**Kick-off: 8 inch bench vise**

Maintenance shops and fitters keep asking our dealers for a heavy bench vise that holds flat work and pipe and can be turned to face the job. We want one in the range, at 2,000 a year.

**What it must do**
- Jaws 203 mm (8 in) wide, the trade size. Opening at least 170 mm; at least 120 mm of depth above the slide.
- Clamp with 12 kN from a 300 N pull by hand, at any opening, when greased, and stay tight when the hand lets go.
- Hold pipe from 17 to 60 mm outside diameter.
- Turn through at least 240 degrees on its mount and lock straight ahead, at 45 and at 90 degrees. Locked, it must hold a twist of 500 N m.
- Offer a flat of at least 100 x 80 mm for light hammering.
- Flat gripping faces of at least 45 HRC that the user can change with a hand tool.

**Where it lives**
- On a bench, held by four M16 bolts. Long work must hang down clear of the bench's front edge.
- Jaw tops no more than 320 mm above the bench, for a sensible working height.
- Filings and grit fall on it all day. They must stay off the screw's thread.
- People will slip a pipe over the handle. Something cheap should give first.
- No more than 60 kg, so that two people can lift it.

**Money and means**
Factory cost up to EUR 280, for a list price near EUR 700. We have CNC lathes (work up to about 350 mm long), mills, presses, broaching, grinding, welding, heat treatment and a paint line. Outside we can buy iron, steel and aluminium castings, forgings, drawn and ground stock, laser cutting, plating, rubber and plastic mouldings, and standard hardware.

**Design reasoning**

### What 300 N has to become

The work sits high above the slide, so the clamping force also bends the slide and jams it in its guide. I put the screw's axis 111 mm above the bench and the jaw tops 175 mm above that, which makes 286 mm. The middle of the gripping faces is then 162 mm above the axis. At 15 kN the slide must carry 15 x 0.162 = 2.4 kN m.

### A round slide that hides its screw

The usual slide is an open channel with the screw underneath. At 70 mm wide, 60 mm deep and 10 mm thick it has a section modulus of about 15,700 mm³, so 2.4 kN m gives 155 MPa. It also needs several milled guide faces and leaves the thread open from below.

A steel tube of 69.85 mm outside and 50.8 mm inside sees about 110 MPa at its key slot. It needs one bored guide and encloses the screw, so I choose the tube.

Casting the slide in one with the front jaw would save a joint, but the piece would be too long for our lathes. Tube of 2 3/4 x 3/8 in is sold ground to h8, so its running face needs no work from us. That serves the cost aim. The front jaw is shrunk onto it: 0.09 mm of interference over 84 mm. At 200 °C the socket grows about 0.14 mm, enough to slide on. A 12 x 8 mm key under the tube runs in a broached keyway and keeps the jaws level. Its end enters a notch in the front jaw.

The bore is 70 mm, for 0.15 mm of clearance, and its land is 144 mm long. At the full opening of 172 mm, 127 mm of barrel remain in it.

### Thread, nut and thrust face

The handle's far knob is 237 mm from the axis, so 300 N gives 71 N m. I use a Tr28x5 screw. With friction of 0.10, its thread takes 2.13 mm of torque arm and the bronze thrust washer (0.08) another 1.42 mm: 71,000 / 3.55 = 20 kN in the screw. The barrel's friction takes its share. At full opening the bore's reactions are about 85 mm apart, leaving 20 / (1 + 0.2 x 162 / 85) = 14.5 kN. I count on 14 kN there and 15 kN nearly closed. The lead angle is 3.6 degrees against a friction angle of 5.9, so the screw holds by itself.

A short nut in the tail would let the screw stick out behind by nearly the whole opening. Instead the nut is a 231 mm tube that reaches forward inside the barrel, with 39 mm of thread at its front end. The screw's tip stays inside it. A flange on the tail's rear face takes the pull, at about 14 MPa. The nut floats 0.5 mm each way on its spigot and on two shoulder screws through the flange's ears, so it can follow the screw's axis. The ears are spot-faced behind to 9.7 mm, as the screws' 10 mm shoulders leave them only 0.3 mm of play, less than a sand casting varies. Pins through the tail would need slots in the barrel's end. With the jaw far out the roots of those slots would yield, with an estimated set of 0.01 mm at 300 N and 0.04 mm at 150 N m.

Without an end stop the screw would leave its nut, and the slide, over 20 kg, could fall on a foot. So a 31 mm washer on the screw's tip, too wide for the thread, meets the thread's rear end at 172 mm of opening. With 50 mm of thread it would do so at 161 mm, short of the brief. Wound against the nut with 300 N, the washer takes 71,000 / (2.13 + 1.4) = 20 kN. Its three M6 screws, of class 12.9, then see about 330 MPa, and about 830 MPa at the 176 N m at which the handle begins to bend. At the 300 N m at which it gives way they would see about 1,400 MPa, above their strength of 1,220, so the screws must be stronger or the handle weaker. As they sit off the axis, the washer's friction can't unscrew them.

Screw and head together are about 500 mm long, beyond the lathe. They are turned separately from C45, lined up by a pilot, preheated and welded. The weld's ring of 302 mm² sees 66 MPa at 20 kN. A 4 mm horseshoe collar in the head's groove pulls the jaw open; clamping force doesn't pass through it.

### A handle meant to give first

The handle is 19 mm S235. At 300 N it sees 95 MPa where it leaves the head, and it begins to bend at about 740 N, or 176 N m. The barrel is then at about 270 MPa. But a round bar gives way fully only at 1.7 times that moment, about 300 N m, where the same sum puts the barrel at 460 MPa, above its yield of 340 or so. A harder handle would pass still more of the overload on to the barrel.

### Locking the turn

Plain friction is the simple lock. Two M12 bolts, tightened by hand bars, give at least 9 kN each. With greased faces (0.10) at about 96 mm radius, above and below the lip, that holds 18 x 0.10 x 0.096 x 2 = 0.35 kN m. The brief asks for 0.5.

So a clamp ring under the base's lip carries 96 vee teeth that mesh with teeth on the lip. At 95 mm radius 500 N m is 5.3 kN, against 18 kN of clamping on 45 degree flanks. The teeth give a position every 3.75 degrees, which includes 45 and 90. Two turns back on the lock nuts lower the ring 3.5 mm; the teeth overlap by 2.8 mm.

### Gripping flat work and pipe

Each jaw has a 42CrMo4 insert, serrated, hardened to 50 HRC and held by two M8 screws. Below it a toothed pipe jaw sits in a close pocket, with a large and a small vee. Its crests are 3 mm behind the gripping face, so the pipe jaws never meet. The jaw castings fall back beside the vees to clear the pipe.

### Castings and the rest of the shop work

Body, front jaw, base, clamp ring and nut are ductile iron, sand cast. Ductile iron suits the hammering better than grey. Body and front jaw part on their vertical middle plane, with 1.5 degrees of draft. Cores hollow out the necks, the foot and the room behind the bore. The neck core's print leaves through a window that the pipe jaw covers. The body's bore runs right through, for core prints and broach. The swivel teeth are cast, which saves cutting 192 of them. Body, front jaw and base are powder coated, with machined faces masked.

Collar, thrust washer, stop washer and nameplate are laser cut. Knobs and lock nuts are turned, and the lock bars are headed. Pipe jaws are investment cast. We buy the screws, carriage bolts and pins; the dust cap is moulded rubber and the bumper rings are stamped from sheet.

### Putting it together

1. Screw the key to the barrel, warm the front jaw and slide it on. Fit its pipe jaw, insert and thrust washer.
2. Put the main nut into the body from behind and fit its shoulder screws with thread locker. Fit the nameplate, pipe jaw and insert.
3. Set the body on the base. Pass the bolts up through ring and foot, then fit the lock nuts with their bars already in them.
4. Grease and slide in the barrel. Lay the collar in the head's groove, wind in the screw and fasten the collar. Close the jaws, fasten the stop washer to the screw's tip from behind, with thread locker, and push in the dust cap.
5. Pass the handle through, then add rings and knobs.

### Against the brief

Not yet in the model below, and both needed before its release: the lock's springs and a barrel and stop screws that surely outlast the handle.

- **Jaw width:** met, 203 mm.
- **Opening:** met, 172 mm, where the stop washer ends it with the nut's whole thread still engaged.
- **Depth:** met, 140 mm above the barrel and 133 mm over the front jaw's socket boss.
- **Clamping:** met by calculation, 14 kN at full opening when greased. Nearly dry it falls to an estimated 9 to 10 kN, so greasing matters.
- **Stays tight:** met, 3.6 against 5.9 degrees.
- **Pipe:** met; the small vee starts at about 14 mm, and 60 mm pipe sits well inside the large one.
- **Turning:** met, all round, with the three positions asked for.
- **500 N m locked:** missed if the ring stops crest on crest, as it can then jump loose. In full mesh it is to be tested; I estimate 800 N m.
- **Hammering flat:** met, about 127 x 97 mm.
- **Gripping faces:** met, 50 HRC specified, changed with a hex key.
- **Bench:** met, narrowly. Holes are 17.5 mm; the ears end about 124 mm ahead of the swivel's axis and the fixed gripping face is at 126 mm, which leaves 2 mm for placing the bench's edge.
- **Height:** met, 286 mm.
- **Grit:** to be tested. The thread is enclosed, but the barrel has no wiper. If filings reach the thread, the bore's mouth needs one.
- **Overload:** missed, and worst near full opening. With the jaws nearly closed the handle begins to bend before the barrel does, but gives way only after the barrel has yielded. A weaker handle, or a harder barrel and stronger stop screws, must be worked out, then tested. At full opening and 300 N the bore presses on the barrel's rear rim with up to 0.87 kN per mm of length. Taken as a free ring of 30 mm mean radius, the 9.5 mm wall sees 6 x 0.17 x 870 x 30 / 9.5² = 295 MPa, below the 340 MPa or so at which C45 yields. At 176 N m the load is 2.15 kN per mm, spread wider round the bore, and the same sum gives 6 x 0.13 x 2,150 x 30 / 9.5² = 560 MPa. The rim can then take a set before the handle bends. How far the barrel ahead of it helps, and whether it needs harder steel, has to be worked out.
- **Mass:** met, 52.8 kg. I had budgeted 48.2 kg, and the castings overrun it.
- **Cost:** not costed; that must be done before release, for 2,000 a year and against the EUR 280. Stock ground tube and cast teeth serve it.

I accept some awkward points, but one of them needs a change. The lock bars must be slid through after each half turn to pass the housing. With the vise turned to 90 degrees the handle is over the bench, only 111 mm up, and must be slid in the same way. If the ring stops tooth crest on crest, the nuts tighten early and the jaw needs a nudge. Left so, it can jump loose under a hard pull: a stack of disc springs under each lock nut, with at least the teeth's 2.8 mm of travel, must press the ring on into mesh until the nuts are tightened again. Its force and the longer bolts it needs are still to be worked out, and it costs extra turns. Unlocked and open past about 100 mm, the vise leans on the base and is stiff to turn. To draw the slide out for greasing, the dust cap and the stop washer must come off first, and the slide must then be held.

design.py (build123d, millimetres) builds the pieces and their assembly, and ends with product, the parts list, where each made piece names the folder of its shop programs. Its other words: bodies: what moves as one, the first standing still; joins: how the copies of a body hold; joints: a tree, each at 0 in the pose drawn; after: joints that move first; holds_by: the pair that keeps a setting, or hand, or load; stops: copies that meet at the end of a range; loops: pins that close a linkage; couples: gears, screws, belts and cables; followers: pushed along until they touch; order: each copy with the way it comes from, and how far; show: about six seconds of the product at work; stands: false if it is held, hung or bolted down; mounted: what a wall, door or bench holds; set: formed after fitting; comes_out: pulls right out; edge: stands at a table's edge; yearly: how many are made in a year; spec: the ratings, loads, sizes and flows of such a product; lead: screwed in along its way. Part 1 of 2:

FILE: design.py
"""Swivel-base bench vise with 203 mm jaws and a round, enclosed slide."""
import math

from build123d import *


# Heights count from the screw's axis, lengths from the swivel's axis, depths from a jaw's gripping face.
AXIS_Z = 111  # above the bench
JAW_X = 126  # gripping face of the fixed jaw
GAP = 112
OPENING = 172.5  # where the stop washer meets the nut's thread, with 127 of barrel in the bore
DRAFT = 1.5
SLOPE = math.tan(math.radians(DRAFT))

# Jaw inserts and their ledges
JAW_W, JAW_TOP = 203, 175
INSERT_T, INSERT_H, INSERT_CHAMFER = 17, 26.5, 1.5
INSERT_Z = JAW_TOP - INSERT_H / 2
INSERT_HOLES = [-51, 51]
INSERT_HOLE, INSERT_CBORE, INSERT_CBORE_DEPTH = 9, 14, 10
INSERT_CBORE_R = 0.5  # against cracks in the quench
INSERT_THREAD, INSERT_SCREW_L, INSERT_TAP_DEPTH = 8, 20, 19
SERRATION_PITCH, SERRATION_DEPTH, SERRATION_ANGLE = 2.5, 0.8, 30

# Pipe jaws: the walls of a close pocket take the pipe's twist, and two spring pins keep the jaw in it
PIPE_W, PIPE_SEAT = 35, 20
PIPE_VEES = [(61, 17), (70, 12.5), (79, 17), (101, 10), (123, 17)]  # height, thickness
PIPE_Z, PIPE_H = (PIPE_VEES[0][0] + PIPE_VEES[-1][0]) / 2, PIPE_VEES[-1][0] - PIPE_VEES[0][0]
PIPE_TOOTH, PIPE_TOOTH_DEPTH, PIPE_ROOT_R = 4.5, 1.2, 0.8
PIPE_CORNER_R, PIPE_SEAT_ROOM = 3, 0.2  # round corners for the milled pocket
PIPE_PINS, PIPE_PIN_D, PIPE_PIN_L, PIPE_PIN_IN = [67, 117], 5, 24, 9
PIPE_PIN_DEPTH = PIPE_PIN_L - PIPE_PIN_IN  # the pins bottom in the casting

# Jaw castings, as level sections: height, depth and half width of the inner corner,
# depth and half width of the outer corner, depth of the crown, radius of the outer corner.
# Behind the pipe jaw's vee the inner face falls back, and so clears the pipe.
HEAD_W, HEAD_TOP, INNER_R = 200, 172.5, 5
HEAD_ROWS = [
    (126, 9, 84, 68.5, 84, 87, 17),
    (129, 8.5, 96, 65, 96, 85.5, 17),
    (133, 8, 107, 61, 107, 83, 16),
    (141, 7.5, 112, 58.5, 112, 78, 13),
    (151, 7.5, 112, 55.5, 112, 70.5, 10),
    (160, 7.5, 112, 48, 112, 61.5, 8),
    (167, 7.5, 112, 38, 112, 51, 6),
    (171, 7.5, 112, 28, 112, 40, 5),
    (173, 7.5, 112, 21, 112, 30, 4),
]
FIXED_ROWS = [
    (0, 19, 44, 112, 46, 117, 12),
    (18, 17.5, 45, 117, 49, 122, 12),
    (36, 14.5, 46, 119, 51, 124, 12),
    (52, 13, 46.5, 111, 49, 116.5, 12),
    (67, 13.5, 46.5, 101, 45, 108, 13),
    (84, 16, 48, 94, 44, 102.5, 14),
    (100, 18, 52, 87.5, 47, 97.5, 15),
    (111, 16, 60, 81.5, 56, 93.5, 16),
    (120, 11.5, 72, 74.5, 71, 90, 17),
]
FRONT_ROWS = [
    (-58, 6, 22, 78, 18, 86, 7),
    (-52, 3, 35, 91, 28, 100, 8),
    (-42, 0.5, 49, 101, 35, 108, 9),
    (-28, 0, 61, 107, 42, 115, 11),
    (-12, 0, 65, 109, 47, 119, 14),
    (5, 0, 65, 109, 48, 120, 16),
    (20, 0.5, 65, 106, 48, 118.5, 18),
    (33, 3, 59, 102, 44, 115, 19),
    (48, 6.5, 57, 99, 44, 112, 20),
    (66, 10, 59, 95.5, 46, 106, 20),
    (85, 13.5, 64, 90, 50, 100, 20),
    (100, 15, 69, 84.5, 56, 95, 19),
    (111, 13.5, 73, 79, 64, 91.5, 18),
    (120, 11, 78, 73, 74, 88.5, 17),
]
# The core in either neck, as level sections: height, depths from and to, width
NECK_CORE = [(54, 40, 86, 54), (98, 40, 76, 58), (120, 40, 68, 72), (138, 40, 60, 84)]
WINDOW_W, WINDOW_H, WINDOW_R = 23, 36, 6  # its print, through which it is vented and emptied; the pipe jaw covers it
FRONT_BOTTOM = -57.5
NOSE, NOSE_D, NOSE_FLARE = 110, 76, 14  # the face under the collar
SOCKET_FACE, SOCKET_BOSS_D, SOCKET_BOSS_L = -2, 82, 15
SOCKET_D, SOCKET_DEPTH, SOCKET_CHAMFER = 69.5, 84, 1
NOTCH_DEPTH = 22  # takes the key's end, which sets the jaws level and keeps them so
JOURNAL_D, THRUST_BORE = 30, 49

# Body
HOUSING_W, HOUSING_TOP, HOUSING_FRONT, HOUSING_R = 108, 52, 100, 3
HOUSING_BOTTOM, BELLY_R = -51, 22
TAIL, TAIL_W, TAIL_START = -198, 88, -120
SKIRT_START = 50
MOUTH, MOUTH_D, MOUTH_R, MOUTH_CHAMFER = 110, 96, 5, 1
ANVIL_FROM, ANVIL_TO, ANVIL_W, ANVIL_TOP = -133, -6, 97, 60
FOOT_TOP, FOOT_BOTTOM, FOOT_D, FOOT_TOP_D, FOOT_FILLET = -35, -61, 207, 194, 8
RECESS_X, RECESS_Z, RECESS_L, RECESS_H, RECESS_DEPTH = -4.5, 6.5, 105, 36, 1.5
BORE_D = 70
RELIEF_W, RELIEF_R, RELIEF_FROM, RELIEF_TO = 84, 18, -150, -34  # cored clear of the barrel
TAIL_BORE, NUT_SEAT_X = 71, -195  # clear of the barrel, and faced for the nut's flange
KEYWAY_W, KEYWAY_TO = 12.1, 39
SPIGOT_H, SPIGOT_PLAY, SPIGOT_W = 7, 0.3, 148  # its flats clear the lock bolts, and hold the casting on the mill
HOLLOW_D, HOLLOW_W, HOLLOW_TOP = 156, 136, -50  # cored out under the foot

# Base and swivel locks
BASE_H = AXIS_Z + FOOT_BOTTOM
BASE_D, BASE_WAIST_D, BASE_TOP_D = 221, 219.5, 208
EAR_X, EAR_Y, EAR_H, EAR_HOLE = 102, 75, 22, 17.5  # clearance for M16 bench bolts
EAR_OUTLINE = [(100, 28.5), (130, 22.5), (148, 9)]  # radius, half width
EAR_R = 8
LIP_D, LIP_T, RACE_D, SKIRT_D = 184, 8, 200, 203
TEETH, TEETH_D = 96, 179  # cast under the lip and on the ring; they mesh at every 3.75 degrees and so at a quarter turn
TOOTH_H, TOOTH_CREST_R = 4, 0.5  # flanks at 45 degrees run up to a narrow round crest, and cam the ring into mesh
RING_D, RING_BORE, RING_T, RING_SQUARE = 196, 140, 16, 13  # deep, so that the bolts don't twist it; the square takes a DIN 603 neck of up to 12.7
RING_STEP_D, RING_TOOTH_Z = 180, RING_T - 1.6  # its toothed rim, and the teeth's pitch plane
LOCK_Y, LOCK_SEAT_D, LOCK_SEAT = 82, 26, FOOT_TOP - 1.5
LOCK_THREAD, LOCK_PITCH, LOCK_HOLE, LOCK_BOLT_L, LOCK_BOLT_THREAD_L = 12, 1.75, 13, 65, 30
LOCK_NUT_D, LOCK_NUT_H, LOCK_NUT_CHAMFER = 24, 44, 1.5
LOCK_TAP_DEPTH = 22.5
LOCK_BAR_D, LOCK_BAR_L, LOCK_BAR_Z, LOCK_BAR_HOLE = 9.5, 106, 32, 10
LOCK_BAR_HEAD_D, LOCK_BAR_HEAD_H, LOCK_BAR_SHIFT = 12.5, 5, -27
LOCK_ANGLES = [6, 170]
LOCK_TURN = 720  # lets the ring down clear of the teeth
LOCK_DROP = LOCK_TURN / 360 * LOCK_PITCH

# Barrel and key. The barrel is longer than the lathe, so it is cut from 2 3/4 x 3/8 in tube that is sold ground to h8
BARREL_D, BARREL_BORE, BARREL_L = 69.85, 50.8, 398
BARREL_SEAT_D, BARREL_SEAT_L = SOCKET_D + 0.09, SOCKET_DEPTH + 1  # the jaw is shrunk on at 200 C
BARREL_TIP_D, BARREL_TIP_L = BARREL_D - 0.8, 2  # eased, so that it doesn't scrape the bore
KEY_W, KEY_H, KEY_FROM, KEY_SEAT = 12, 8, 36, 30.5
KEY_L = BARREL_L - SOCKET_DEPTH + NOTCH_DEPTH - 2 - KEY_FROM
KEY_SCREWS, KEY_THREAD, KEY_SCREW_L = [-120, 0, 120], 4, 8  # set with thread locker
KEY_HOLE, KEY_CBORE, KEY_CBORE_DEPTH = 4.5, 7.5, 5

# Lead screw and main nut: trapezoidal thread Tr28x5, ISO 2904
THREAD_D, PITCH, FLANK = 28, 5, 15
THREAD_ROOT_D, NUT_MINOR_D, NUT_MAJOR_D, THREAD_ROOT_W = 22.5, 23, 28.5, 1.8
SCREW_L, SCREW_THREAD_L, SCREW_RELIEF_D, SCREW_RELIEF_L = 291, 220, THREAD_ROOT_D - 0.2, 10
NUT_L, NUT_D, NUT_CORE_D, NUT_THREAD_L = 231, 48, 34, 39
# The nut's flange takes the screw's pull. The nut floats on its spigot and its shoulder screws, and so finds the screw's axis
NUT_BOSS_D, NUT_BOSS_L, NUT_FLANGE_D, NUT_FLANGE_T, NUT_SPIGOT_L, NUT_FLOAT = 58, 14.3, 80, 9.7, 3, 1
NUT_FACE = NUT_BOSS_L + NUT_FLANGE_T
NUT_X = NUT_SEAT_X - NUT_FACE
NUT_SCREWS, NUT_EAR_W = [(-33, 33), (33, -33)], 18  # in two corners of the tail, clear of the barrel
NUT_SCREW_D, NUT_SCREW_L = 8, 10  # the shoulder, 0.3 longer than the flange's ears are thick once spot-faced behind
NUT_SCREW_THREAD, NUT_SCREW_PITCH, NUT_SCREW_THREAD_L, NUT_TAP_DEPTH = 6, 1, 11, 14
# The stop washer on the screw's tip is too wide for the nut's thread. Its screws sit off the axis, so that it can't unscrew them
STOP_D, STOP_T, STOP_HOLE = 31, 8, 6.6
STOP_THREAD, STOP_SCREW_L, STOP_TAP_DEPTH, STOP_SCREW_R = 6, 20, 14, 6.2  # set with thread locker
STOP_SCREWS = [(STOP_SCREW_R * math.cos(math.radians(a)), STOP_SCREW_R * math.sin(math.radians(a))) for a in (0, 120, 240)]
CAP_D, CAP_H, CAP_WALL, CAP_GRIP = 44, 8, 3, 1.5

# Screw head: welded to the lead screw, as the two in one are longer than the lathe
HEAD_D, HEAD_FROM, HEAD_L, HEAD_CHAMFER = 48, 6, 58, 1.5
HANDLE_AT, HANDLE_HOLE = 37, 19.5
GROOVE_D, GROOVE_PLAY, FLANGE_T = 36, 0.5, 6
LAND_D, LAND_H = 40, 1  # a narrow thrust face keeps its friction low
STUB_D, STUB_L = JOURNAL_D - 0.2, 138
PILOT_D, PILOT_L, PILOT_PLAY, PILOT_DEPTH = 18, 25, 0.03, 28  # lines the screw up for the weld
WELD_ROOT_D = 20  # a vee from here outward is filled flush
WASHER_T, WASHER_BORE = 3, JOURNAL_D + 1
THRUST_DEPTH = GROOVE_PLAY + FLANGE_T + WASHER_T
COLLAR_D, COLLAR_T, COLLAR_LEGS, COLLAR_SLOT = 74, 4, 19, GROOVE_D + 1.5
COLLAR_SCREW_R, COLLAR_THREAD, COLLAR_HOLE, COLLAR_SCREW_L, COLLAR_TAP_DEPTH = 30, 5, 5.5, 16, 17
COLLAR_SCREWS = [(COLLAR_SCREW_R * math.cos(math.radians(a)), COLLAR_SCREW_R * math.sin(math.radians(a))) for a in (0, 90, 180)]

# Handle
HANDLE_D, HANDLE_L, HANDLE_SHIFT = 19, 260, -12
KNOB_D, KNOB_L, KNOB_FLAT_D = 24, 14, 17
KNOB_THREAD, KNOB_PITCH, KNOB_STUD_L, HANDLE_TAP_DEPTH = 12, 1.75, 18, 26
BUMPER_D, BUMPER_T, BUMPER_BORE = 30, 6, HANDLE_D - 1

# Nameplate
PLATE_L, PLATE_H, PLATE_END_H, PLATE_T = 74, 30, 20, 1
PLATE_PINS, PLATE_PIN_D, PLATE_PIN_L, PLATE_HOLE = [-33.5, 33.5], 2, 6, 2.3
PLATE_Y = HOUSING_W / 2 - RECESS_DEPTH

FRONT_X = JAW_X + GAP
NOSE_X = FRONT_X + NOSE
HANDLE_X = NOSE_X + HANDLE_AT
STUB_END = -(GROOVE_PLAY + FLANGE_T + STUB_L)
SCREW_X = NOSE_X + STUB_END - SCREW_L
NUT_PHASE = (SCREW_X - NUT_X + PITCH / 2) % PITCH  # the nut's groove lies on the screw's ridge
TOOTH_Z = BASE_H - LIP_T - TOOTH_H / 2
RING_Z = TOOTH_Z - RING_TOOTH_Z
LOCK_Z = AXIS_Z + LOCK_SEAT

UP = (Align.CENTER, Align.CENTER, Align.MIN)
DOWN = (Align.CENTER, Align.CENTER, Align.MAX)


def both_sides(half):
    """A closed outline from its half, mirrored about the first axis."""
    return half + [(u, -v) for u, v in reversed(half) if v]


def drafted_outline(half_width, low, high):
    """An outline across the parting plane, whose two ends lean away from it."""
    lean = half_width * SLOPE
    return [(0, low), (half_width, low + lean), (half_width, high - lean), (0, high), (-half_width, high - lean), (-half_width, low + lean)]


def jaw_casting(rows, bottom):
    """Neck and head of a jaw, with its gripping face at x = 0, looking toward -x."""
    with BuildPart() as jaw:
        for z, inner, inner_y, outer, outer_y, crown, radius in rows + HEAD_ROWS:
            corners = both_sides([(inner + inner_y * SLOPE, -inner_y), (outer, -outer_y), (crown, 0)])
            with BuildSketch(Plane.XY.offset(z)):
                with BuildLine():
                    FilletPolyline((inner, 0), *corners, radius=[0, INNER_R, radius, 3 * radius, radius, INNER_R], close=True)
                make_face()
        loft()
        with BuildSketch(Plane.YZ):
            Polygon(*drafted_outline(HEAD_W / 2, bottom, HEAD_TOP), align=None)
        extrude(amount=2 * NOSE, both=True, mode=Mode.INTERSECT)
    return jaw.part


def neck_core(reach=0):
    """The room that evens out the walls of a jaw's neck. It stays clear of the bore, and opens behind the pipe jaw, to reach beyond the gripping face."""
    with BuildPart() as room:
        for z, near, far, width in NECK_CORE:
            with BuildSketch(Plane.XY.offset(z)), Locations(((near + far) / 2, 0)):
                RectangleRounded(far - near, width, 9)
        loft(ruled=True)
        ends = room.edges().group_by(Axis.Z)
        fillet(ends[0] + ends[-1], 5)
        with BuildSketch(Plane.YZ.offset(-reach)), Locations((0, PIPE_Z)):
            RectangleRounded(WINDOW_W, WINDOW_H, WINDOW_R)
        extrude(amount=reach + NECK_CORE[0][1] + 5)
    return room.part


def jaw_cuts():
    """What is machined from either jaw: the ledge, the pipe jaw's seat and their holes."""
    with BuildPart() as cuts:
        with Locations((0, 0, JAW_TOP - INSERT_H)):
            Box(INSERT_T, JAW_W, INSERT_H, align=(Align.MIN, Align.CENTER, Align.MIN))
        with BuildSketch(Plane.YZ):
            with Locations((0, PIPE_Z)):
                RectangleRounded(PIPE_W + 2 * PIPE_SEAT_ROOM, PIPE_H + 2 * PIPE_SEAT_ROOM, PIPE_CORNER_R + PIPE_SEAT_ROOM)
        extrude(amount=PIPE_SEAT)
        with Locations(Plane.YZ.offset(INSERT_T)), Locations(*[(y, INSERT_Z) for y in INSERT_HOLES]):
            Cylinder(INSERT_THREAD / 2, INSERT_TAP_DEPTH, align=UP)
        with Locations(Plane.YZ.offset(PIPE_SEAT)), Locations(*[(0, z) for z in PIPE_PINS]):
            Cylinder(PIPE_PIN_D / 2, PIPE_PIN_DEPTH, align=UP)
    return cuts.part


FIXED_JAW = Location((JAW_X, 0, 0), (0, 0, 180))


def housing():
    """The long box round the bore, which narrows toward its tail."""
    half, tail_half = HOUSING_W / 2, TAIL_W / 2
    tail = (TAIL + tail_half * SLOPE, tail_half)
    with BuildPart() as box:
        with BuildSketch():
            with BuildLine():
                Polyline(tail, (TAIL, 0), (HOUSING_FRONT, 0), (HOUSING_FRONT - half * SLOPE, half), (TAIL_START, half))
                TangentArc((TAIL_START, half), tail, tangent=(-1, 0))
            make_face()
        extrude(amount=HOUSING_W, both=True)
        with BuildSketch(Plane.YZ):
            Polygon(*drafted_outline(HOUSING_W, HOUSING_BOTTOM, HOUSING_TOP), align=None)
        extrude(amount=2 * TAIL, both=True, mode=Mode.INTERSECT)
        fillet([e for e in box.edges() if e.center().Y > tail_half and e.center().Z < HOUSING_BOTTOM / 2], BELLY_R)
        side = box.faces().sort_by(Axis.Y)[-1]
        fillet([side.edges().sort_by(Axis.Z)[-1], side.edges().sort_by(Axis.X)[-1]], HOUSING_R)
        fillet([e for e in box.faces().sort_by(Axis.X)[0].edges() if e.center().Y > 1], HOUSING_R - 0.5)
        mirror(about=Plane.XZ)
    return box.part


def body_casting():
    """The outside of the body: foot, housing, anvil, the boss round the bore's mouth, and the fixed jaw."""
    half = HOUSING_W / 2
    with BuildPart() as foot:
        with BuildSketch(Plane.XZ):
            lean = (FOOT_D - FOOT_TOP_D) / 2 / (FOOT_TOP - FOOT_BOTTOM)
            Polygon((0, FOOT_BOTTOM), (FOOT_D / 2, FOOT_BOTTOM), (FOOT_D / 2 + FOOT_BOTTOM * lean, 0), (0, 0), align=None)
        revolve(axis=Axis.Z)
        with BuildSketch(Plane.YZ):
            with BuildLine():
                toe = (half + FOOT_FILLET, FOOT_TOP + (FOOT_TOP_D / 2 - half - FOOT_FILLET) * SLOPE)
                heel = (half - 1, FOOT_TOP + FOOT_FILLET)
                Polyline((0, -AXIS_Z), (FOOT_D, -AXIS_Z), (FOOT_D, toe[1] - (FOOT_D - toe[0]) * SLOPE), toe)
                TangentArc(toe, heel, tangent=(-1, SLOPE))
                Line(heel, (0, heel[1]))
                mirror(about=Plane.YZ)
            make_face()
        extrude(amount=FOOT_D, both=True, mode=Mode.INTERSECT)
    with BuildPart() as skirt:
        with BuildSketch(Plane.XY.offset(FOOT_BOTTOM)) as plan:
            Polygon(*[(x, y) for y, x in drafted_outline(half, SKIRT_START, HOUSING_FRONT)][::-1], align=None)
            fillet(plan.vertices().group_by(Axis.X)[-2], HOUSING_R)
        extrude(amount=-FOOT_BOTTOM)
    with BuildPart() as anvil:
        with BuildSketch() as plan:
            Polygon(*[(x, y) for y, x in drafted_outline(ANVIL_W / 2, ANVIL_FROM - 1, ANVIL_TO + 1)][::-1], align=None)
            fillet([v for v in plan.vertices() if abs(v.Y) > 1], 2)
        extrude(amount=ANVIL_TOP)
    with BuildPart() as mouth:
        with Locations(Plane.YZ.offset(MOUTH)):
            Cylinder(MOUTH_D / 2, MOUTH - SKIRT_START, align=DOWN)
        fillet(mouth.edges().sort_by(Axis.X)[-1], MOUTH_R)
    with BuildPart() as body:
        add([housing(), skirt.part, foot.part, anvil.part, mouth.part])
        add(FIXED_JAW * jaw_casting(FIXED_ROWS, FOOT_BOTTOM))
        for start, end, radius in ((ANVIL_FROM - 2, ANVIL_TO + 2, 2), (0, HOUSING_FRONT - HOUSING_R, 3)):  # roots of the anvil and of the neck
            deck = [e for e in body.edges() if all(HOUSING_TOP - 2 < (e @ t).Z < HOUSING_TOP + 0.1 for t in (0, 1))]
            fillet([e for e in deck if start < (e @ 0.5).X < end and 0.1 < abs((e @ 0.5).Y) < half - HOUSING_R], radius)
        for side in (-1, 1):
            with BuildSketch(Plane((RECESS_X, side * half, RECESS_Z), x_dir=(1, 0, 0), z_dir=(0, -side, 0))):
                RectangleRounded(RECESS_L + 1, RECESS_H + 1, 2)
            extrude(amount=RECESS_DEPTH, taper=30, mode=Mode.SUBTRACT)
    return body.part


def relief():
    """The cored room between the barrel's bore and the tail."""
    with BuildPart() as room:
        with BuildSketch(Plane.YZ.offset(RELIEF_FROM)):
            RectangleRounded(RELIEF_W, RELIEF_W, RELIEF_R)
        extrude(amount=RELIEF_TO - RELIEF_FROM)
        fillet(room.edges().filter_by(Axis.X, reverse=True), 4)
    return room.part


def hollow(depth):
    """The cored room under the foot, with a flat beside each lock bolt."""
    with BuildPart() as room:
        with BuildSketch(Plane.XY.offset(HOLLOW_TOP)):
            Circle(HOLLOW_D / 2)
            Rectangle(HOLLOW_D, HOLLOW_W, mode=Mode.INTERSECT)
        extrude(amount=-depth)
        fillet(room.edges().filter_by(Axis.Z).filter_by(lambda e: abs(e.center().Y) > 1), 20)
        fillet(room.edges().group_by(Axis.Z)[-1], 5)
    return room.part

def make_body():
    with BuildPart() as body:
        add(body_casting())
        with BuildSketch(Plane.XY.offset(FOOT_BOTTOM)):
            Circle((LIP_D - SPIGOT_PLAY) / 2)
            Rectangle(LIP_D, SPIGOT_W, mode=Mode.INTERSECT)
        extrude(amount=-SPIGOT_H)
        add([FIXED_JAW * jaw_cuts(), FIXED_JAW * neck_core(), relief(), hollow(BASE_H)], mode=Mode.SUBTRACT)
        with BuildSketch(Plane.YZ):
            Circle(BORE_D / 2)
            Rectangle(KEYWAY_W, KEYWAY_TO, align=(Align.CENTER, Align.MAX))
        extrude(amount=2 * TAIL, both=True, mode=Mode.SUBTRACT)
        with Locations(Plane.YZ.offset(MOUTH - MOUTH_CHAMFER)):
            Cone(BORE_D / 2, BORE_D / 2 + 4, 4, align=UP, mode=Mode.SUBTRACT)
        split(bisect_by=Plane.YZ.offset(NUT_SEAT_X))
        with Locations(Plane.YZ.offset(NUT_SEAT_X)):
            Cylinder(TAIL_BORE / 2, RELIEF_FROM - NUT_SEAT_X, align=UP, mode=Mode.SUBTRACT)
        with Locations((0, -LOCK_Y, LOCK_SEAT), (0, LOCK_Y, LOCK_SEAT)):
            Cylinder(LOCK_SEAT_D / 2, FOOT_FILLET, align=UP, mode=Mode.SUBTRACT)
            Cylinder(LOCK_HOLE / 2, BASE_H, align=DOWN, mode=Mode.SUBTRACT)
        with Locations(Plane.YZ.offset(NUT_SEAT_X)), Locations(*NUT_SCREWS):
            Cylinder(NUT_SCREW_THREAD / 2, NUT_TAP_DEPTH, align=UP, mode=Mode.SUBTRACT)
        with Locations(Plane.XZ.offset(PLATE_Y)), Locations(*[(RECESS_X + x, RECESS_Z) for x in PLATE_PINS]):
            Hole(PLATE_PIN_D / 2, PLATE_PIN_L + 0.5)
    return body.part


def front_jaw_casting():
    """The outside of the front jaw, before its nose is faced."""
    with BuildPart() as jaw:
        add(jaw_casting(FRONT_ROWS, FRONT_BOTTOM))
        with Locations(Plane.YZ.offset(NOSE)):
            Cone(NOSE_D / 2 + NOSE_FLARE / 3, NOSE_D / 2, NOSE_FLARE, align=DOWN)
        with Locations(Plane.YZ.offset(SOCKET_FACE)):
            Cone(SOCKET_BOSS_D / 2, SOCKET_BOSS_D / 2 + 4, SOCKET_BOSS_L, align=UP)
    return jaw.part

def make_front_jaw():
    with BuildPart() as jaw:
        add(front_jaw_casting())
        split(bisect_by=Plane.YZ.offset(NOSE), keep=Keep.BOTTOM)
        add([neck_core(), jaw_cuts()], mode=Mode.SUBTRACT)
        with BuildSketch(Plane.YZ.offset(SOCKET_FACE)):
            SlotCenterPoint((0, -KEYWAY_TO / 2), (0, -KEYWAY_TO), KEY_W)
        extrude(amount=NOTCH_DEPTH, mode=Mode.SUBTRACT)
        with Locations(Plane.YZ.offset(SOCKET_FACE)):
            Cylinder(SOCKET_D / 2, SOCKET_DEPTH, align=UP, mode=Mode.SUBTRACT)
            Cone(SOCKET_D / 2 + SOCKET_CHAMFER, SOCKET_D / 2, SOCKET_CHAMFER, align=UP, mode=Mode.SUBTRACT)
        with Locations(Plane.YZ.offset(NOSE)):
            CounterBoreHole(JOURNAL_D / 2, THRUST_BORE / 2, THRUST_DEPTH)
            with Locations(*COLLAR_SCREWS):
                Hole(COLLAR_THREAD / 2, COLLAR_TAP_DEPTH)
    return jaw.part


EAR_CENTRES = [(i * EAR_X, j * EAR_Y) for i, j in ((1, 1), (-1, 1), (-1, -1), (1, -1))]


def base_casting(stock=0):
    """The outside of the ring with its four ears; stock is added on top and underneath."""
    with BuildPart() as base:
        for x, y in EAR_CENTRES:
            sections = []
            for z in (-stock, EAR_H):
                root, waist, tip = [(r - z * SLOPE, w - z * SLOPE) for r, w in EAR_OUTLINE]
                with BuildSketch(Plane.XY.offset(z).rotated((0, 0, math.degrees(math.atan2(y, x))))) as ear:
                    with BuildLine():
                        Line((root[0], 0), root)
                        ThreePointArc(root, waist, tip)
                        Line(tip, (tip[0], 0))
                        mirror(about=Plane.XZ)
                    make_face()
                    fillet([v for v in ear.vertices().group_by(Axis.X)[-1] if abs(v.Y) > 1], EAR_R)
            loft(ruled=True)
        fillet(base.edges().group_by(Axis.Z)[-1].filter_by(lambda e: math.hypot(e.center().X, e.center().Y) > BASE_D / 2), 1.5)
        with BuildSketch(Plane.XZ):
            with BuildLine():
                waist, rim = (BASE_WAIST_D / 2, EAR_H + 2), (BASE_TOP_D / 2, BASE_H)
                Polyline((0, -stock), (BASE_D / 2 + stock * SLOPE, -stock), waist)
                arc = TangentArc(waist, rim, tangent=(BASE_WAIST_D - BASE_D, 2 * waist[1]))
                top = (rim[0] - stock / 2, BASE_H + stock)
                Polyline(*([rim] if stock else []), top, (0, top[1]), (0, -stock))
            make_face()
        revolve(axis=Axis.Z)
        fillet([e for e in base.edges() if abs(math.hypot((e @ 0.5).X, (e @ 0.5).Y) - BASE_D / 2) < 1 and 1 < (e @ 0.5).Z < EAR_H + 0.1 and (e @ 0.5).Y], 3)
    return base.part


def swivel_teeth():
    """Radial vee teeth that point down from their pitch plane z = 0. They deepen outward with their pitch, so no land is left between them."""
    rise = math.tan(math.radians(90 / TEETH))
    with BuildPart() as tooth:
        with BuildSketch(Plane.YZ.offset(TEETH_D / 2)) as section:
            with Locations((0, -rise * TEETH_D / 2)):
                Polygon((0, 0), (TOOTH_H, TOOTH_H), (-TOOTH_H, TOOTH_H), align=None)
            fillet(section.vertices().sort_by(Axis.Y)[0], TOOTH_CREST_R)
        extrude(amount=(SKIRT_D - TEETH_D) / 2, dir=(1, 0, -rise))
    return [Rot(0, 0, k * 360 / TEETH) * tooth.part for k in range(TEETH)]


def make_base():
    with BuildPart() as base:
        add(base_casting())
        Cone(SKIRT_D / 2, RACE_D / 2, BASE_H - LIP_T, align=UP, mode=Mode.SUBTRACT)
        with Locations((0, 0, TOOTH_Z)):
            add(swivel_teeth())
        Hole(LIP_D / 2)
        with Locations(*EAR_CENTRES):
            Hole(EAR_HOLE / 2)
    return base.part


def ring_casting():
    """A flat ring whose rim carries the same teeth as the base, half a pitch on."""
    with BuildPart() as ring:
        with BuildSketch(Plane.XZ):
            lean, rim = RING_T * SLOPE, RING_TOOTH_Z - TOOTH_H / 2
            Polygon((RING_BORE / 2, 0), (SKIRT_D / 2, 0), (SKIRT_D / 2, rim), (RING_STEP_D / 2 + lean, rim),
                    (RING_STEP_D / 2, RING_T), (RING_BORE / 2 + lean, RING_T), align=None)
        revolve(axis=Axis.Z)
        with Locations(Location((0, 0, RING_TOOTH_Z), (180, 0, 180 / TEETH))):
            add(swivel_teeth())
        Cone(RING_D / 2, RING_D / 2 - lean, RING_T, align=UP, mode=Mode.INTERSECT)
    return ring.part


def make_clamp_ring():
    """Drawn up into the teeth under the base's lip by the two lock bolts."""
    with BuildPart() as ring:
        add(ring_casting())
        with Locations((0, -LOCK_Y), (0, LOCK_Y)):
            Box(RING_SQUARE, RING_SQUARE, RING_T, align=UP, mode=Mode.SUBTRACT)
    return ring.part


def make_lock_nut():
    with BuildPart() as nut:
        Cylinder(LOCK_NUT_D / 2, LOCK_NUT_H, align=UP)
        chamfer(nut.edges().sort_by(Axis.Z)[-1], LOCK_NUT_CHAMFER)
        chamfer(nut.edges().sort_by(Axis.Z)[0], 0.5)
        Cylinder(LOCK_THREAD / 2, LOCK_TAP_DEPTH, align=UP, mode=Mode.SUBTRACT)
        with Locations(Plane.YZ), Locations((0, LOCK_BAR_Z)):
            Hole(LOCK_BAR_HOLE / 2)
    return nut.part


def make_lock_bar():
    """The second head is upset after the bar is in its nut."""
    with BuildPart() as bar:
        with Locations(*[(0, 0, s * (LOCK_BAR_L - LOCK_BAR_HEAD_H) / 2) for s in (-1, 1)]):
            Cylinder(LOCK_BAR_HEAD_D / 2, LOCK_BAR_HEAD_H)
        fillet(bar.edges().filter_by(GeomType.CIRCLE), 1)
        Cylinder(LOCK_BAR_D / 2, LOCK_BAR_L)
    return bar.part


def thread_grooves(crest_d, root_d, start, turns):
    """One turn of a trapezoidal groove at each lead, right-handed about z."""
    over = math.copysign(0.3, crest_d - root_d)
    crest, root = crest_d / 2 + over, root_d / 2
    mouth = THREAD_ROOT_W / 2 + abs(crest - root) * math.tan(math.radians(FLANK))
    with BuildPart() as turn:
        with BuildSketch(Plane.XZ):
            Polygon((root, -THREAD_ROOT_W / 2), (crest, -mouth), (crest, mouth), (root, THREAD_ROOT_W / 2), align=None)
        with BuildLine():
            Helix(PITCH, PITCH, root)
        sweep(is_frenet=True)
    return [Pos(0, 0, start + k * PITCH) * turn.part for k in range(turns)]


NUT_THROAT = NUT_L - NUT_THREAD_L
NUT_SPIGOT_D, NUT_SPIGOT_TO = TAIL_BORE - NUT_FLOAT, NUT_FACE + NUT_SPIGOT_L
NUT_BACK = [(NUT_CORE_D / 2, 0), (NUT_BOSS_D / 2, 1.5), (NUT_BOSS_D / 2, NUT_BOSS_L - 3), (NUT_BOSS_D / 2 + 2, NUT_BOSS_L - 1), (NUT_FLANGE_D / 2, NUT_BOSS_L)]  # as cast


def make_main_nut():
    """Its rear face lies at z = 0, outside the tail; it reaches forward inside the barrel."""
    with BuildPart() as nut:
        with BuildSketch(Plane.XZ) as section:
            Polygon(*NUT_BACK, (NUT_FLANGE_D / 2, NUT_FACE), (NUT_SPIGOT_D / 2, NUT_FACE),
                    (NUT_SPIGOT_D / 2, NUT_SPIGOT_TO), (NUT_D / 2, NUT_SPIGOT_TO), (NUT_D / 2, NUT_L), (NUT_MINOR_D / 2, NUT_L),
                    (NUT_MINOR_D / 2, NUT_THROAT), (NUT_CORE_D / 2, NUT_THROAT), align=None)
            chamfer(section.vertices().group_by(Axis.Y)[-1].sort_by(Axis.X)[-1], 2)
        revolve(axis=Axis.Z)
        with BuildSketch(Plane.XY.offset(NUT_BOSS_L)):  # the flange's two ears
            SlotCenterToCenter(2 * math.hypot(*NUT_SCREWS[0]), NUT_EAR_W, rotation=45)
            Circle(NUT_BOSS_D / 2, mode=Mode.SUBTRACT)
            with Locations(*[(-z, y) for y, z in NUT_SCREWS]):
                Circle((NUT_SCREW_D + NUT_FLOAT) / 2, mode=Mode.SUBTRACT)
        extrude(amount=NUT_FLANGE_T)
        add(thread_grooves(NUT_MINOR_D, NUT_MAJOR_D, (NUT_THROAT // PITCH - 2) * PITCH + NUT_PHASE, NUT_THREAD_L // PITCH + 4), mode=Mode.SUBTRACT)
    return nut.part


def make_dust_cap():
    """A rubber plug that is pushed into the back of the main nut, up to its rim at z = 0."""
    with BuildPart() as cap:
        Cylinder(CAP_D / 2, CAP_WALL, align=DOWN)
        fillet(cap.edges().sort_by(Axis.Z)[0], 2)
        Cone((NUT_CORE_D + CAP_GRIP) / 2, NUT_CORE_D / 2, CAP_H, align=UP)
        Cone(NUT_CORE_D / 2 - CAP_WALL - 0.2, NUT_CORE_D / 2 - CAP_WALL, CAP_H, align=UP, mode=Mode.SUBTRACT)
    return cap.part


def make_barrel():
    """Lies along x from its rear end, with the key's slot underneath."""
    with BuildPart() as barrel:
        with BuildSketch():
            shoulder = BARREL_L - BARREL_SEAT_L
            Polygon((0, BARREL_BORE / 2), (BARREL_L, BARREL_BORE / 2), (BARREL_L, BARREL_SEAT_D / 2), (shoulder, BARREL_SEAT_D / 2),
                    (shoulder, BARREL_D / 2), (BARREL_TIP_L, BARREL_D / 2), (0, BARREL_TIP_D / 2), align=None)
        revolve(axis=Axis.X)
        with BuildSketch(Plane.XY.offset(-KEY_SEAT)):
            with Locations((KEY_FROM + KEY_L / 2, 0)):
                SlotCenterToCenter(KEY_L, KEY_W)
        extrude(amount=-KEY_H, mode=Mode.SUBTRACT)
        with Locations(*[(KEY_FROM + KEY_L / 2 + x, 0, 0) for x in KEY_SCREWS]):
            Cylinder(KEY_THREAD / 2, BORE_D, align=DOWN, mode=Mode.SUBTRACT)
    return barrel.part


def make_key():
    with BuildPart() as key:
        Box(KEY_L, KEY_W, KEY_H, align=UP)
        with Locations(*[(x, 0, KEY_H) for x in KEY_SCREWS]):
            CounterBoreHole(KEY_HOLE / 2, KEY_CBORE / 2, KEY_CBORE_DEPTH)
    return key.part


def make_lead_screw():
    """Its tip lies at z = 0; the plain end is bored for the head's pilot, and bevelled for the weld."""
    with BuildPart() as screw:
        with BuildSketch(Plane.XZ):
            root, crest, weld, plain = SCREW_RELIEF_D / 2, THREAD_D / 2, WELD_ROOT_D / 2, SCREW_THREAD_L + SCREW_RELIEF_L
            Polygon((0, 0), (root, 0), (crest, crest - root), (crest, SCREW_THREAD_L), (root, SCREW_THREAD_L), (root, plain), (crest, plain),
                    (crest, SCREW_L - crest + weld), (weld, SCREW_L), (0, SCREW_L), align=None)
        revolve(axis=Axis.Z)
        add(thread_grooves(THREAD_D, THREAD_ROOT_D, -PITCH, SCREW_THREAD_L // PITCH + 2), mode=Mode.SUBTRACT)
        with Locations((0, 0, SCREW_L)):
            Hole(PILOT_D / 2, PILOT_DEPTH)
        with Locations(*STOP_SCREWS):
            Cylinder(STOP_THREAD / 2, STOP_TAP_DEPTH, align=UP, mode=Mode.SUBTRACT)
    return screw.part


def make_stop_washer():
    """Lies against the lead screw's tip at z = 0."""
    with BuildPart() as washer:
        Cylinder(STOP_D / 2, STOP_T, align=DOWN)
        with Locations(*STOP_SCREWS):
            Hole(STOP_HOLE / 2)
    return washer.part


def make_screw_head():
    """z = 0 is the jaw's nose. The collar lies in the groove; the land behind the flange takes the thrust."""
    with BuildPart() as head:
        with BuildSketch(Plane.XZ):
            r, stub, land = HEAD_D / 2, STUB_D / 2, -GROOVE_PLAY - FLANGE_T
            pilot, weld, end = (PILOT_D - PILOT_PLAY) / 2, WELD_ROOT_D / 2, STUB_END - PILOT_L
            Polygon((0, end), (pilot - 1, end), (pilot, end + 1), (pilot, STUB_END), (weld, STUB_END), (stub, STUB_END + stub - weld),
                    (stub, land), (LAND_D / 2, land), (LAND_D / 2, land + LAND_H),
                    (r, land + LAND_H), (r, -GROOVE_PLAY), (GROOVE_D / 2, -GROOVE_PLAY), (GROOVE_D / 2, HEAD_FROM), (r, HEAD_FROM),
                    (r, HEAD_L - HEAD_CHAMFER), (r - HEAD_CHAMFER, HEAD_L), (0, HEAD_L), align=None)
        revolve(axis=Axis.Z)
        with Locations(Plane.XZ), Locations((0, HANDLE_AT)):
            Hole(HANDLE_HOLE / 2)
    return head.part


def make_thrust_washer():
    with BuildPart() as washer:
        Cylinder(HEAD_D / 2, WASHER_T, align=UP)
        Hole(WASHER_BORE / 2)
    return washer.part


def make_collar():
    """A horseshoe, open toward -y."""
    with BuildPart() as collar:
        with BuildSketch() as outline:
            Circle(COLLAR_D / 2)
            with Locations((0, -COLLAR_D / 2)):
                SlotCenterToCenter(COLLAR_D, COLLAR_SLOT, rotation=90, mode=Mode.SUBTRACT)
            with Locations((0, -COLLAR_LEGS)):
                Rectangle(COLLAR_D, COLLAR_D, align=(Align.CENTER, Align.MAX), mode=Mode.SUBTRACT)
            fillet(outline.vertices().group_by(Axis.Y)[0], 2)
            with Locations(*COLLAR_SCREWS):
                Circle(COLLAR_HOLE / 2, mode=Mode.SUBTRACT)
        extrude(amount=COLLAR_T)
    return collar.part


def make_handle():
    with BuildPart() as handle:
        Cylinder(HANDLE_D / 2, HANDLE_L)
        chamfer(handle.edges().filter_by(GeomType.CIRCLE), 0.5)
        with Locations(*[Plane((0, 0, s * HANDLE_L / 2), z_dir=(0, 0, s)) for s in (-1, 1)]):
            Hole(KNOB_THREAD / 2, HANDLE_TAP_DEPTH)
    return handle.part


KNOB_CENTRE = KNOB_L - math.sqrt(KNOB_D**2 - KNOB_FLAT_D**2) / 2
KNOB_SHOULDER_D = math.sqrt(KNOB_D**2 - 4 * KNOB_CENTRE**2)
KNOB_NECK_D, KNOB_NECK_L = 9.4, 3  # thread relief


def make_handle_knob():
    """A ball with a flat end, on a threaded stud."""
    with BuildPart() as knob:
        with BuildSketch(Plane.XZ):
            with BuildLine():
                stud, neck = KNOB_THREAD / 2, KNOB_NECK_D / 2
                Polyline((KNOB_FLAT_D / 2, KNOB_L), (0, KNOB_L), (0, -KNOB_STUD_L), (neck, -KNOB_STUD_L), (stud, stud - neck - KNOB_STUD_L),
                         (stud, -KNOB_NECK_L), (neck, -KNOB_NECK_L), (neck, 0), (KNOB_SHOULDER_D / 2, 0))
                ThreePointArc((KNOB_SHOULDER_D / 2, 0), (KNOB_D / 2, KNOB_CENTRE), (KNOB_FLAT_D / 2, KNOB_L))
            make_face()
        revolve(axis=Axis.Z)
    return knob.part


def make_bumper_ring():
    with BuildPart() as ring:
        Cylinder(BUMPER_D / 2, BUMPER_T)
        Hole(BUMPER_BORE / 2)
    return ring.part


SERRATIONS = [(k + 0.25) * SERRATION_PITCH for k in range(-44, 44)]  # where the grooves cross the centre line


def make_jaw_insert():
    """Lies along x, with its serrated face up at z = 0 and its top edge toward +y."""
    with BuildPart() as insert:
        Box(JAW_W, INSERT_H, INSERT_T, align=DOWN)
        chamfer(insert.edges().filter_by(Axis.X).group_by(Axis.Z)[0].sort_by(Axis.Y)[0], INSERT_CHAMFER)
        with Locations(*[(x, 0) for x in INSERT_HOLES]):
            CounterBoreHole(INSERT_HOLE / 2, INSERT_CBORE / 2, INSERT_CBORE_DEPTH)
        fillet(insert.edges().filter_by(GeomType.CIRCLE).group_by(Axis.Z)[1].group_by(SortBy.RADIUS)[-1], INSERT_CBORE_R)
        for side in (-1, 1):
            with BuildPart(mode=Mode.PRIVATE) as groove:
                with BuildSketch(Plane.XZ.rotated((0, 0, side * SERRATION_ANGLE))):
                    Polygon((0, -SERRATION_DEPTH), (SERRATION_DEPTH + 0.2, 0.2), (-SERRATION_DEPTH - 0.2, 0.2), align=None)
                extrude(amount=INSERT_H, both=True)
            with Locations(*[(side * x, 0) for x in SERRATIONS]):
                add(groove.part, mode=Mode.SUBTRACT)
    return insert.part

def pipe_jaw_casting():
    """A large and a small toothed vee; its back lies at x = 0."""
    teeth = []
    for (z0, t0), (z1, t1) in zip(PIPE_VEES, PIPE_VEES[1:]):
        steps = 2 * round((z1 - z0) / PIPE_TOOTH)
        teeth += [(t0 + (t1 - t0) * k / steps - k % 2 * PIPE_TOOTH_DEPTH, z0 + (z1 - z0) * k / steps - PIPE_Z) for k in range(steps)]
    with BuildPart() as jaw:
        with BuildSketch(Plane.XZ) as section:
            Polygon((0, -PIPE_H / 2), *teeth, (PIPE_VEES[-1][1], PIPE_H / 2), (0, PIPE_H / 2), align=None)
            fillet(section.vertices().filter_by(lambda v: abs(v.Y) < PIPE_H / 2 - 1).sort_by(Axis.Y)[::2], PIPE_ROOT_R)
        extrude(amount=PIPE_W, both=True)
        with BuildSketch(Plane.YZ):
            RectangleRounded(PIPE_W, PIPE_H, PIPE_CORNER_R)
        extrude(amount=PIPE_SEAT, mode=Mode.INTERSECT)
    return jaw.part


def make_pipe_jaw():
    with BuildPart() as jaw:
        add(pipe_jaw_casting())
        with Locations(Plane.YZ), Locations(*[(0, z - PIPE_Z) for z in PIPE_PINS]):
            Cylinder(PIPE_PIN_D / 2, PIPE_PIN_IN + 0.5, align=UP, mode=Mode.SUBTRACT)
    return jaw.part


PLATE_OUTLINE = both_sides([(PLATE_L / 2, PLATE_END_H / 2), (0, PLATE_H / 2), (-PLATE_L / 2, PLATE_END_H / 2)])


def make_nameplate():
    with BuildPart() as plate:
        with BuildSketch() as outline:
            Polygon(*PLATE_OUTLINE, align=None)
            fillet(outline.vertices(), 1)
            with Locations(*[(x, 0) for x in PLATE_PINS]):
                Circle(PLATE_HOLE / 2, mode=Mode.SUBTRACT)
        extrude(amount=PLATE_T)
    return plate.part


# Bought parts


def make_cap_screw(d, length, head_d, key):
    """ISO 4762"""
    with BuildPart() as screw:
        Cylinder(head_d / 2, d, align=UP)
        Cylinder(d / 2, length, align=DOWN)
        with BuildSketch(Plane.XY.offset(d)):
            RegularPolygon(key / 2, 6, major_radius=False)
        extrude(amount=-0.55 * d, mode=Mode.SUBTRACT)
    return screw.part


def make_collar_screw(head_d=9.5, head_h=3.7):
    """ISO 7045"""
    with BuildPart() as screw:
        Cylinder(head_d / 2, head_h, align=UP)
        fillet(screw.edges().sort_by(Axis.Z)[-1], 2)
        Cylinder(COLLAR_THREAD / 2, COLLAR_SCREW_L, align=DOWN)
        with Locations((0, 0, head_h)), PolarLocations(0, 2, angular_range=180):
            Box(4.6, 1, 2, align=DOWN, mode=Mode.SUBTRACT)
    return screw.part


def make_lock_bolt(head_d=30, head_h=6.5, neck=8, shank_d=10.86):
    """DIN 603"""
    with BuildPart() as bolt:
        with BuildSketch(Plane.XZ):
            with BuildLine():
                TangentArc((0, head_h), (head_d / 2, 0), tangent=(1, 0))
                Polyline((head_d / 2, 0), (0, 0), (0, head_h))
            make_face()
        revolve(axis=Axis.Z)
        Box(LOCK_THREAD, LOCK_THREAD, neck, align=DOWN)
        Cylinder(shank_d / 2, LOCK_BOLT_L, align=DOWN)
        with Locations((0, 0, -LOCK_BOLT_L)):
            Cylinder(LOCK_THREAD / 2, LOCK_BOLT_THREAD_L, align=UP)
        chamfer(bolt.edges().sort_by(Axis.Z)[0], 1)
    return bolt.part


def make_nut_screw(head_d=13, head_h=5.5, key=4):
    """ISO 7379"""
    with BuildPart() as screw:
        Cylinder(head_d / 2, head_h, align=UP)
        Cylinder(NUT_SCREW_D / 2, NUT_SCREW_L, align=DOWN)
        Cylinder(NUT_SCREW_THREAD / 2, NUT_SCREW_L + NUT_SCREW_THREAD_L, align=DOWN)
        with BuildSketch(Plane.XY.offset(head_h)):
            RegularPolygon(key / 2, 6, major_radius=False)
        extrude(amount=-0.55 * head_h, mode=Mode.SUBTRACT)
    return screw.part


def make_spring_pin(wall=1, slot=0.6):
    """ISO 8752"""
    with BuildPart() as pin:  # drawn as driven; it is 5.6 across when free
        Cylinder(PIPE_PIN_D / 2, PIPE_PIN_L, align=DOWN)
        chamfer(pin.edges().filter_by(GeomType.CIRCLE), wall / 2)
        Hole(PIPE_PIN_D / 2 - wall)
        Box(slot, PIPE_PIN_D, PIPE_PIN_L, align=(Align.CENTER, Align.MAX, Align.MAX), mode=Mode.SUBTRACT)
    return pin.part


def make_plate_pin(head_d=3.5, head_h=1.2):
    """ISO 8746"""
    with BuildPart() as pin:  # drawn as driven, without its grooves
        with BuildSketch(Plane.XZ):
            with BuildLine():
                TangentArc((0, head_h), (head_d / 2, 0), tangent=(1, 0))
                Polyline((head_d / 2, 0), (0, 0), (0, head_h))
            make_face()
        revolve(axis=Axis.Z)
        Cylinder(PLATE_PIN_D / 2, PLATE_PIN_L, align=DOWN)
    return pin.part


HANDLE_TRAVEL = HANDLE_L / 2 - BUMPER_T - HEAD_D / 2
HANDLE_RANGE = [-HANDLE_TRAVEL - HANDLE_SHIFT, HANDLE_TRAVEL - HANDLE_SHIFT]

LOCK_BAR_TRAVEL = LOCK_BAR_L / 2 - LOCK_BAR_HEAD_H - LOCK_NUT_D / 2
LOCK_BAR_RANGE = [-LOCK_BAR_TRAVEL - LOCK_BAR_SHIFT, LOCK_BAR_TRAVEL - LOCK_BAR_SHIFT]
LOCKS = list(zip((1, 2), (-LOCK_Y, LOCK_Y), LOCK_ANGLES))


def lock_stroke(k, to):
    """Half a turn of both lock nuts; first each bar is slid through its nut, so that its short end passes the housing."""
    return [{"move": {f"lock bar {n}": -2 * LOCK_BAR_SHIFT * (k % 2) for n in (1, 2)}, "seconds": 0.15},
            {"move": {f"lock {n}": 180 * to for n in (1, 2)}, "seconds": 0.2}]


if __name__ == "__main__":
    body = Pos(0, 0, AXIS_Z)
    front = Pos(FRONT_X, 0, AXIS_Z)
    jaws = [body * FIXED_JAW, front]
    along_x, facing = Rot(0, 90, 0), Location(Plane((0, 0, 0), x_dir=(0, -1, 0), z_dir=(-1, 0, 0)))
    nose = Pos(NOSE_X, 0, AXIS_Z)
    barrel = front * Pos(SOCKET_FACE + SOCKET_DEPTH - BARREL_L, 0, 0)
    key = barrel * Location((KEY_FROM + KEY_L / 2, 0, -KEY_SEAT), (180, 0, 0))
    handle = Location((HANDLE_X, HANDLE_SHIFT, AXIS_Z), (90, 0, 0))
    handle_ends = [handle * Rot(a, 0, 0) * Pos(0, 0, HANDLE_L / 2) for a in (0, 180)]
    locks = [Location((0, y, LOCK_Z), (0, 0, a)) for _, y, a in LOCKS]
    plate = body * Location((RECESS_X, -PLATE_Y, RECESS_Z), (90, 0, 0))
    insert, pipe_jaw, lock_nut, lock_bar = make_jaw_insert(), make_pipe_jaw(), make_lock_nut(), make_lock_bar()
    tip = Pos(SCREW_X, 0, AXIS_Z) * along_x
    knob, bumper, lock_bolt, nut_screw = make_handle_knob(), make_bumper_ring(), make_lock_bolt(), make_nut_screw()
    stop_screw = make_cap_screw(STOP_THREAD, STOP_SCREW_L, 10, 5)
    insert_screw, key_screw = make_cap_screw(INSERT_THREAD, INSERT_SCREW_L, 13, 6), make_cap_screw(KEY_THREAD, KEY_SCREW_L, 7, 3)
    collar_screw, spring_pin, plate_pin = make_collar_screw(), make_spring_pin(), make_plate_pin()
    assembly = Compound(children=[
        Location() * make_base(),  # Base-1
        body * make_body(),  # Body-1
        Pos(0, 0, RING_Z) * make_clamp_ring(),  # Clamp ring-1
        *[Location((0, y, RING_Z), (180, 0, 0)) * lock_bolt for y in (-LOCK_Y, LOCK_Y)],  # Lock bolt
        *[lock * lock_nut for lock in locks],  # Lock nut
        *[lock * Pos(LOCK_BAR_SHIFT, 0, LOCK_BAR_Z) * along_x * lock_bar for lock in locks],  # Lock bar
        body * Pos(NUT_X, 0, 0) * along_x * make_main_nut(),  # Main nut-1
        *[body * Pos(NUT_SEAT_X - NUT_SCREW_L, y, z) * facing * nut_screw for y, z in NUT_SCREWS],  # Nut screw
        body * Location(Plane.YZ.offset(NUT_X)) * make_dust_cap(),  # Dust cap-1
        plate * make_nameplate(),  # Nameplate-1
        *[plate * Pos(x, 0, PLATE_T) * plate_pin for x in PLATE_PINS],  # Plate pin
        front * make_front_jaw(),  # Front jaw-1
        barrel * make_barrel(),  # Barrel-1
        key * make_key(),  # Key-1
        *[key * Pos(x, 0, KEY_H - KEY_CBORE_DEPTH) * key_screw for x in KEY_SCREWS],  # Key screw
        *[jaw * Pos(0, 0, INSERT_Z) * facing * insert for jaw in jaws],  # Jaw insert
        *[jaw * Pos(INSERT_CBORE_DEPTH, y, INSERT_Z) * facing * insert_screw for jaw in jaws for y in INSERT_HOLES],  # Insert screw
        *[jaw * Location((PIPE_SEAT, 0, PIPE_Z), (0, 0, 180)) * pipe_jaw for jaw in jaws],  # Pipe jaw
        *[jaw * Pos(PIPE_SEAT - PIPE_PIN_IN, 0, z) * facing * spring_pin for jaw in jaws for z in PIPE_PINS],  # Pipe jaw pin
        nose * along_x * make_screw_head(),  # Screw head-1
        tip * make_lead_screw(),  # Lead screw-1
        tip * make_stop_washer(),  # Stop washer-1
        *[tip * Pos(x, y, -STOP_T) * Rot(180, 0, 0) * stop_screw for x, y in STOP_SCREWS],  # Stop screw
        nose * Pos(-THRUST_DEPTH, 0, 0) * along_x * make_thrust_washer(),  # Thrust washer-1
        nose * Location(Plane.YZ) * make_collar(),  # Collar-1
        *[nose * Location(Plane.YZ) * Pos(y, z, COLLAR_T) * collar_screw for y, z in COLLAR_SCREWS],  # Collar screw
        handle * make_handle(),  # Handle-1
        *[end * knob for end in handle_ends],  # Handle knob
        *[end * Pos(0, 0, -BUMPER_T / 2) * bumper for end in handle_ends],  # Bumper ring
    ])

# The coat is powder; the anvil and the other machined faces are masked and stay bright
IRON = {"material": "ductile iron", "finish": "#3a393d paint"}

product = {
    "name": "Swivel-base bench vise, 203 mm",
    "yearly": 2000,
    "pieces": {
        "Base": {"folder": "base", **IRON},
        "Body": {"folder": "body", **IRON,
                 "threads": [{"male": False, "d": NUT_SCREW_THREAD, "pitch": NUT_SCREW_PITCH, "from": [NUT_SEAT_X, y, z],
                              "to": [NUT_SEAT_X + NUT_TAP_DEPTH, y, z]} for y, z in NUT_SCREWS]},
        "Front jaw": {"folder": "front_jaw", **IRON},
        "Clamp ring": {"folder": "clamp_ring", "material": "ductile iron", "finish": "blackened steel"},
        "Lock nut": {"folder": "lock_nut", "material": "free-cutting steel 11SMnPb30", "finish": "zinc steel",
                     "threads": [{"male": False, "d": LOCK_THREAD, "pitch": LOCK_PITCH, "from": [0, 0, 0], "to": [0, 0, LOCK_TAP_DEPTH]}]},
        "Lock bar": {"folder": "lock_bar", "material": "bolt steel 23MnB4", "finish": "zinc steel", "set": True},
        "Main nut": {"folder": "main_nut", "material": "ductile iron", "finish": "blackened steel"},
        "Dust cap": {"folder": "dust_cap", "material": "rubber NBR", "finish": "black rubber"},
        "Nameplate": {"folder": "nameplate", "material": "aluminium 5052-H32", "finish": "black paint"},
        "Barrel": {"folder": "barrel", "material": "steel C45", "finish": "ground steel"},
        "Key": {"folder": "key", "material": "steel C45", "finish": "steel"},
        "Jaw insert": {"folder": "jaw_insert", "material": "alloy steel 42CrMo4", "finish": "ground steel"},
        "Pipe jaw": {"folder": "pipe_jaw", "material": "alloy steel 42CrMo4", "finish": "blackened steel"},
        "Screw head": {"folder": "screw_head", "material": "steel C45", "finish": "chrome"},
        "Lead screw": {"folder": "lead_screw", "material": "steel C45", "finish": "steel"},
        "Stop washer": {"folder": "stop_washer", "material": "steel C45", "finish": "steel"},
        "Thrust washer": {"folder": "thrust_washer", "material": "phosphor bronze", "finish": "bronze"},
        "Collar": {"folder": "collar", "material": "mild steel S235", "finish": "zinc steel"},
        # The handle is soft, so that under a pipe or a hammer it bends before the barrel does. Near full opening the barrel's rear rim can still yield first.
        "Handle": {"folder": "handle", "material": "mild steel S235", "finish": "chrome",
                   "threads": [{"male": False, "d": KNOB_THREAD, "pitch": KNOB_PITCH, "from": [0, 0, s * HANDLE_L / 2],
                                "to": [0, 0, s * (HANDLE_L / 2 - HANDLE_TAP_DEPTH)]} for s in (-1, 1)]},
        "Handle knob": {"folder": "handle_knob", "material": "free-cutting steel 11SMnPb30", "finish": "chrome",
                        "threads": [{"male": True, "d": KNOB_THREAD, "pitch": KNOB_PITCH, "from": [0, 0, -KNOB_STUD_L], "to": [0, 0, -KNOB_NECK_L]}]},
        "Bumper ring": {"folder": "bumper_ring", "material": "rubber NBR", "finish": "black rubber"},
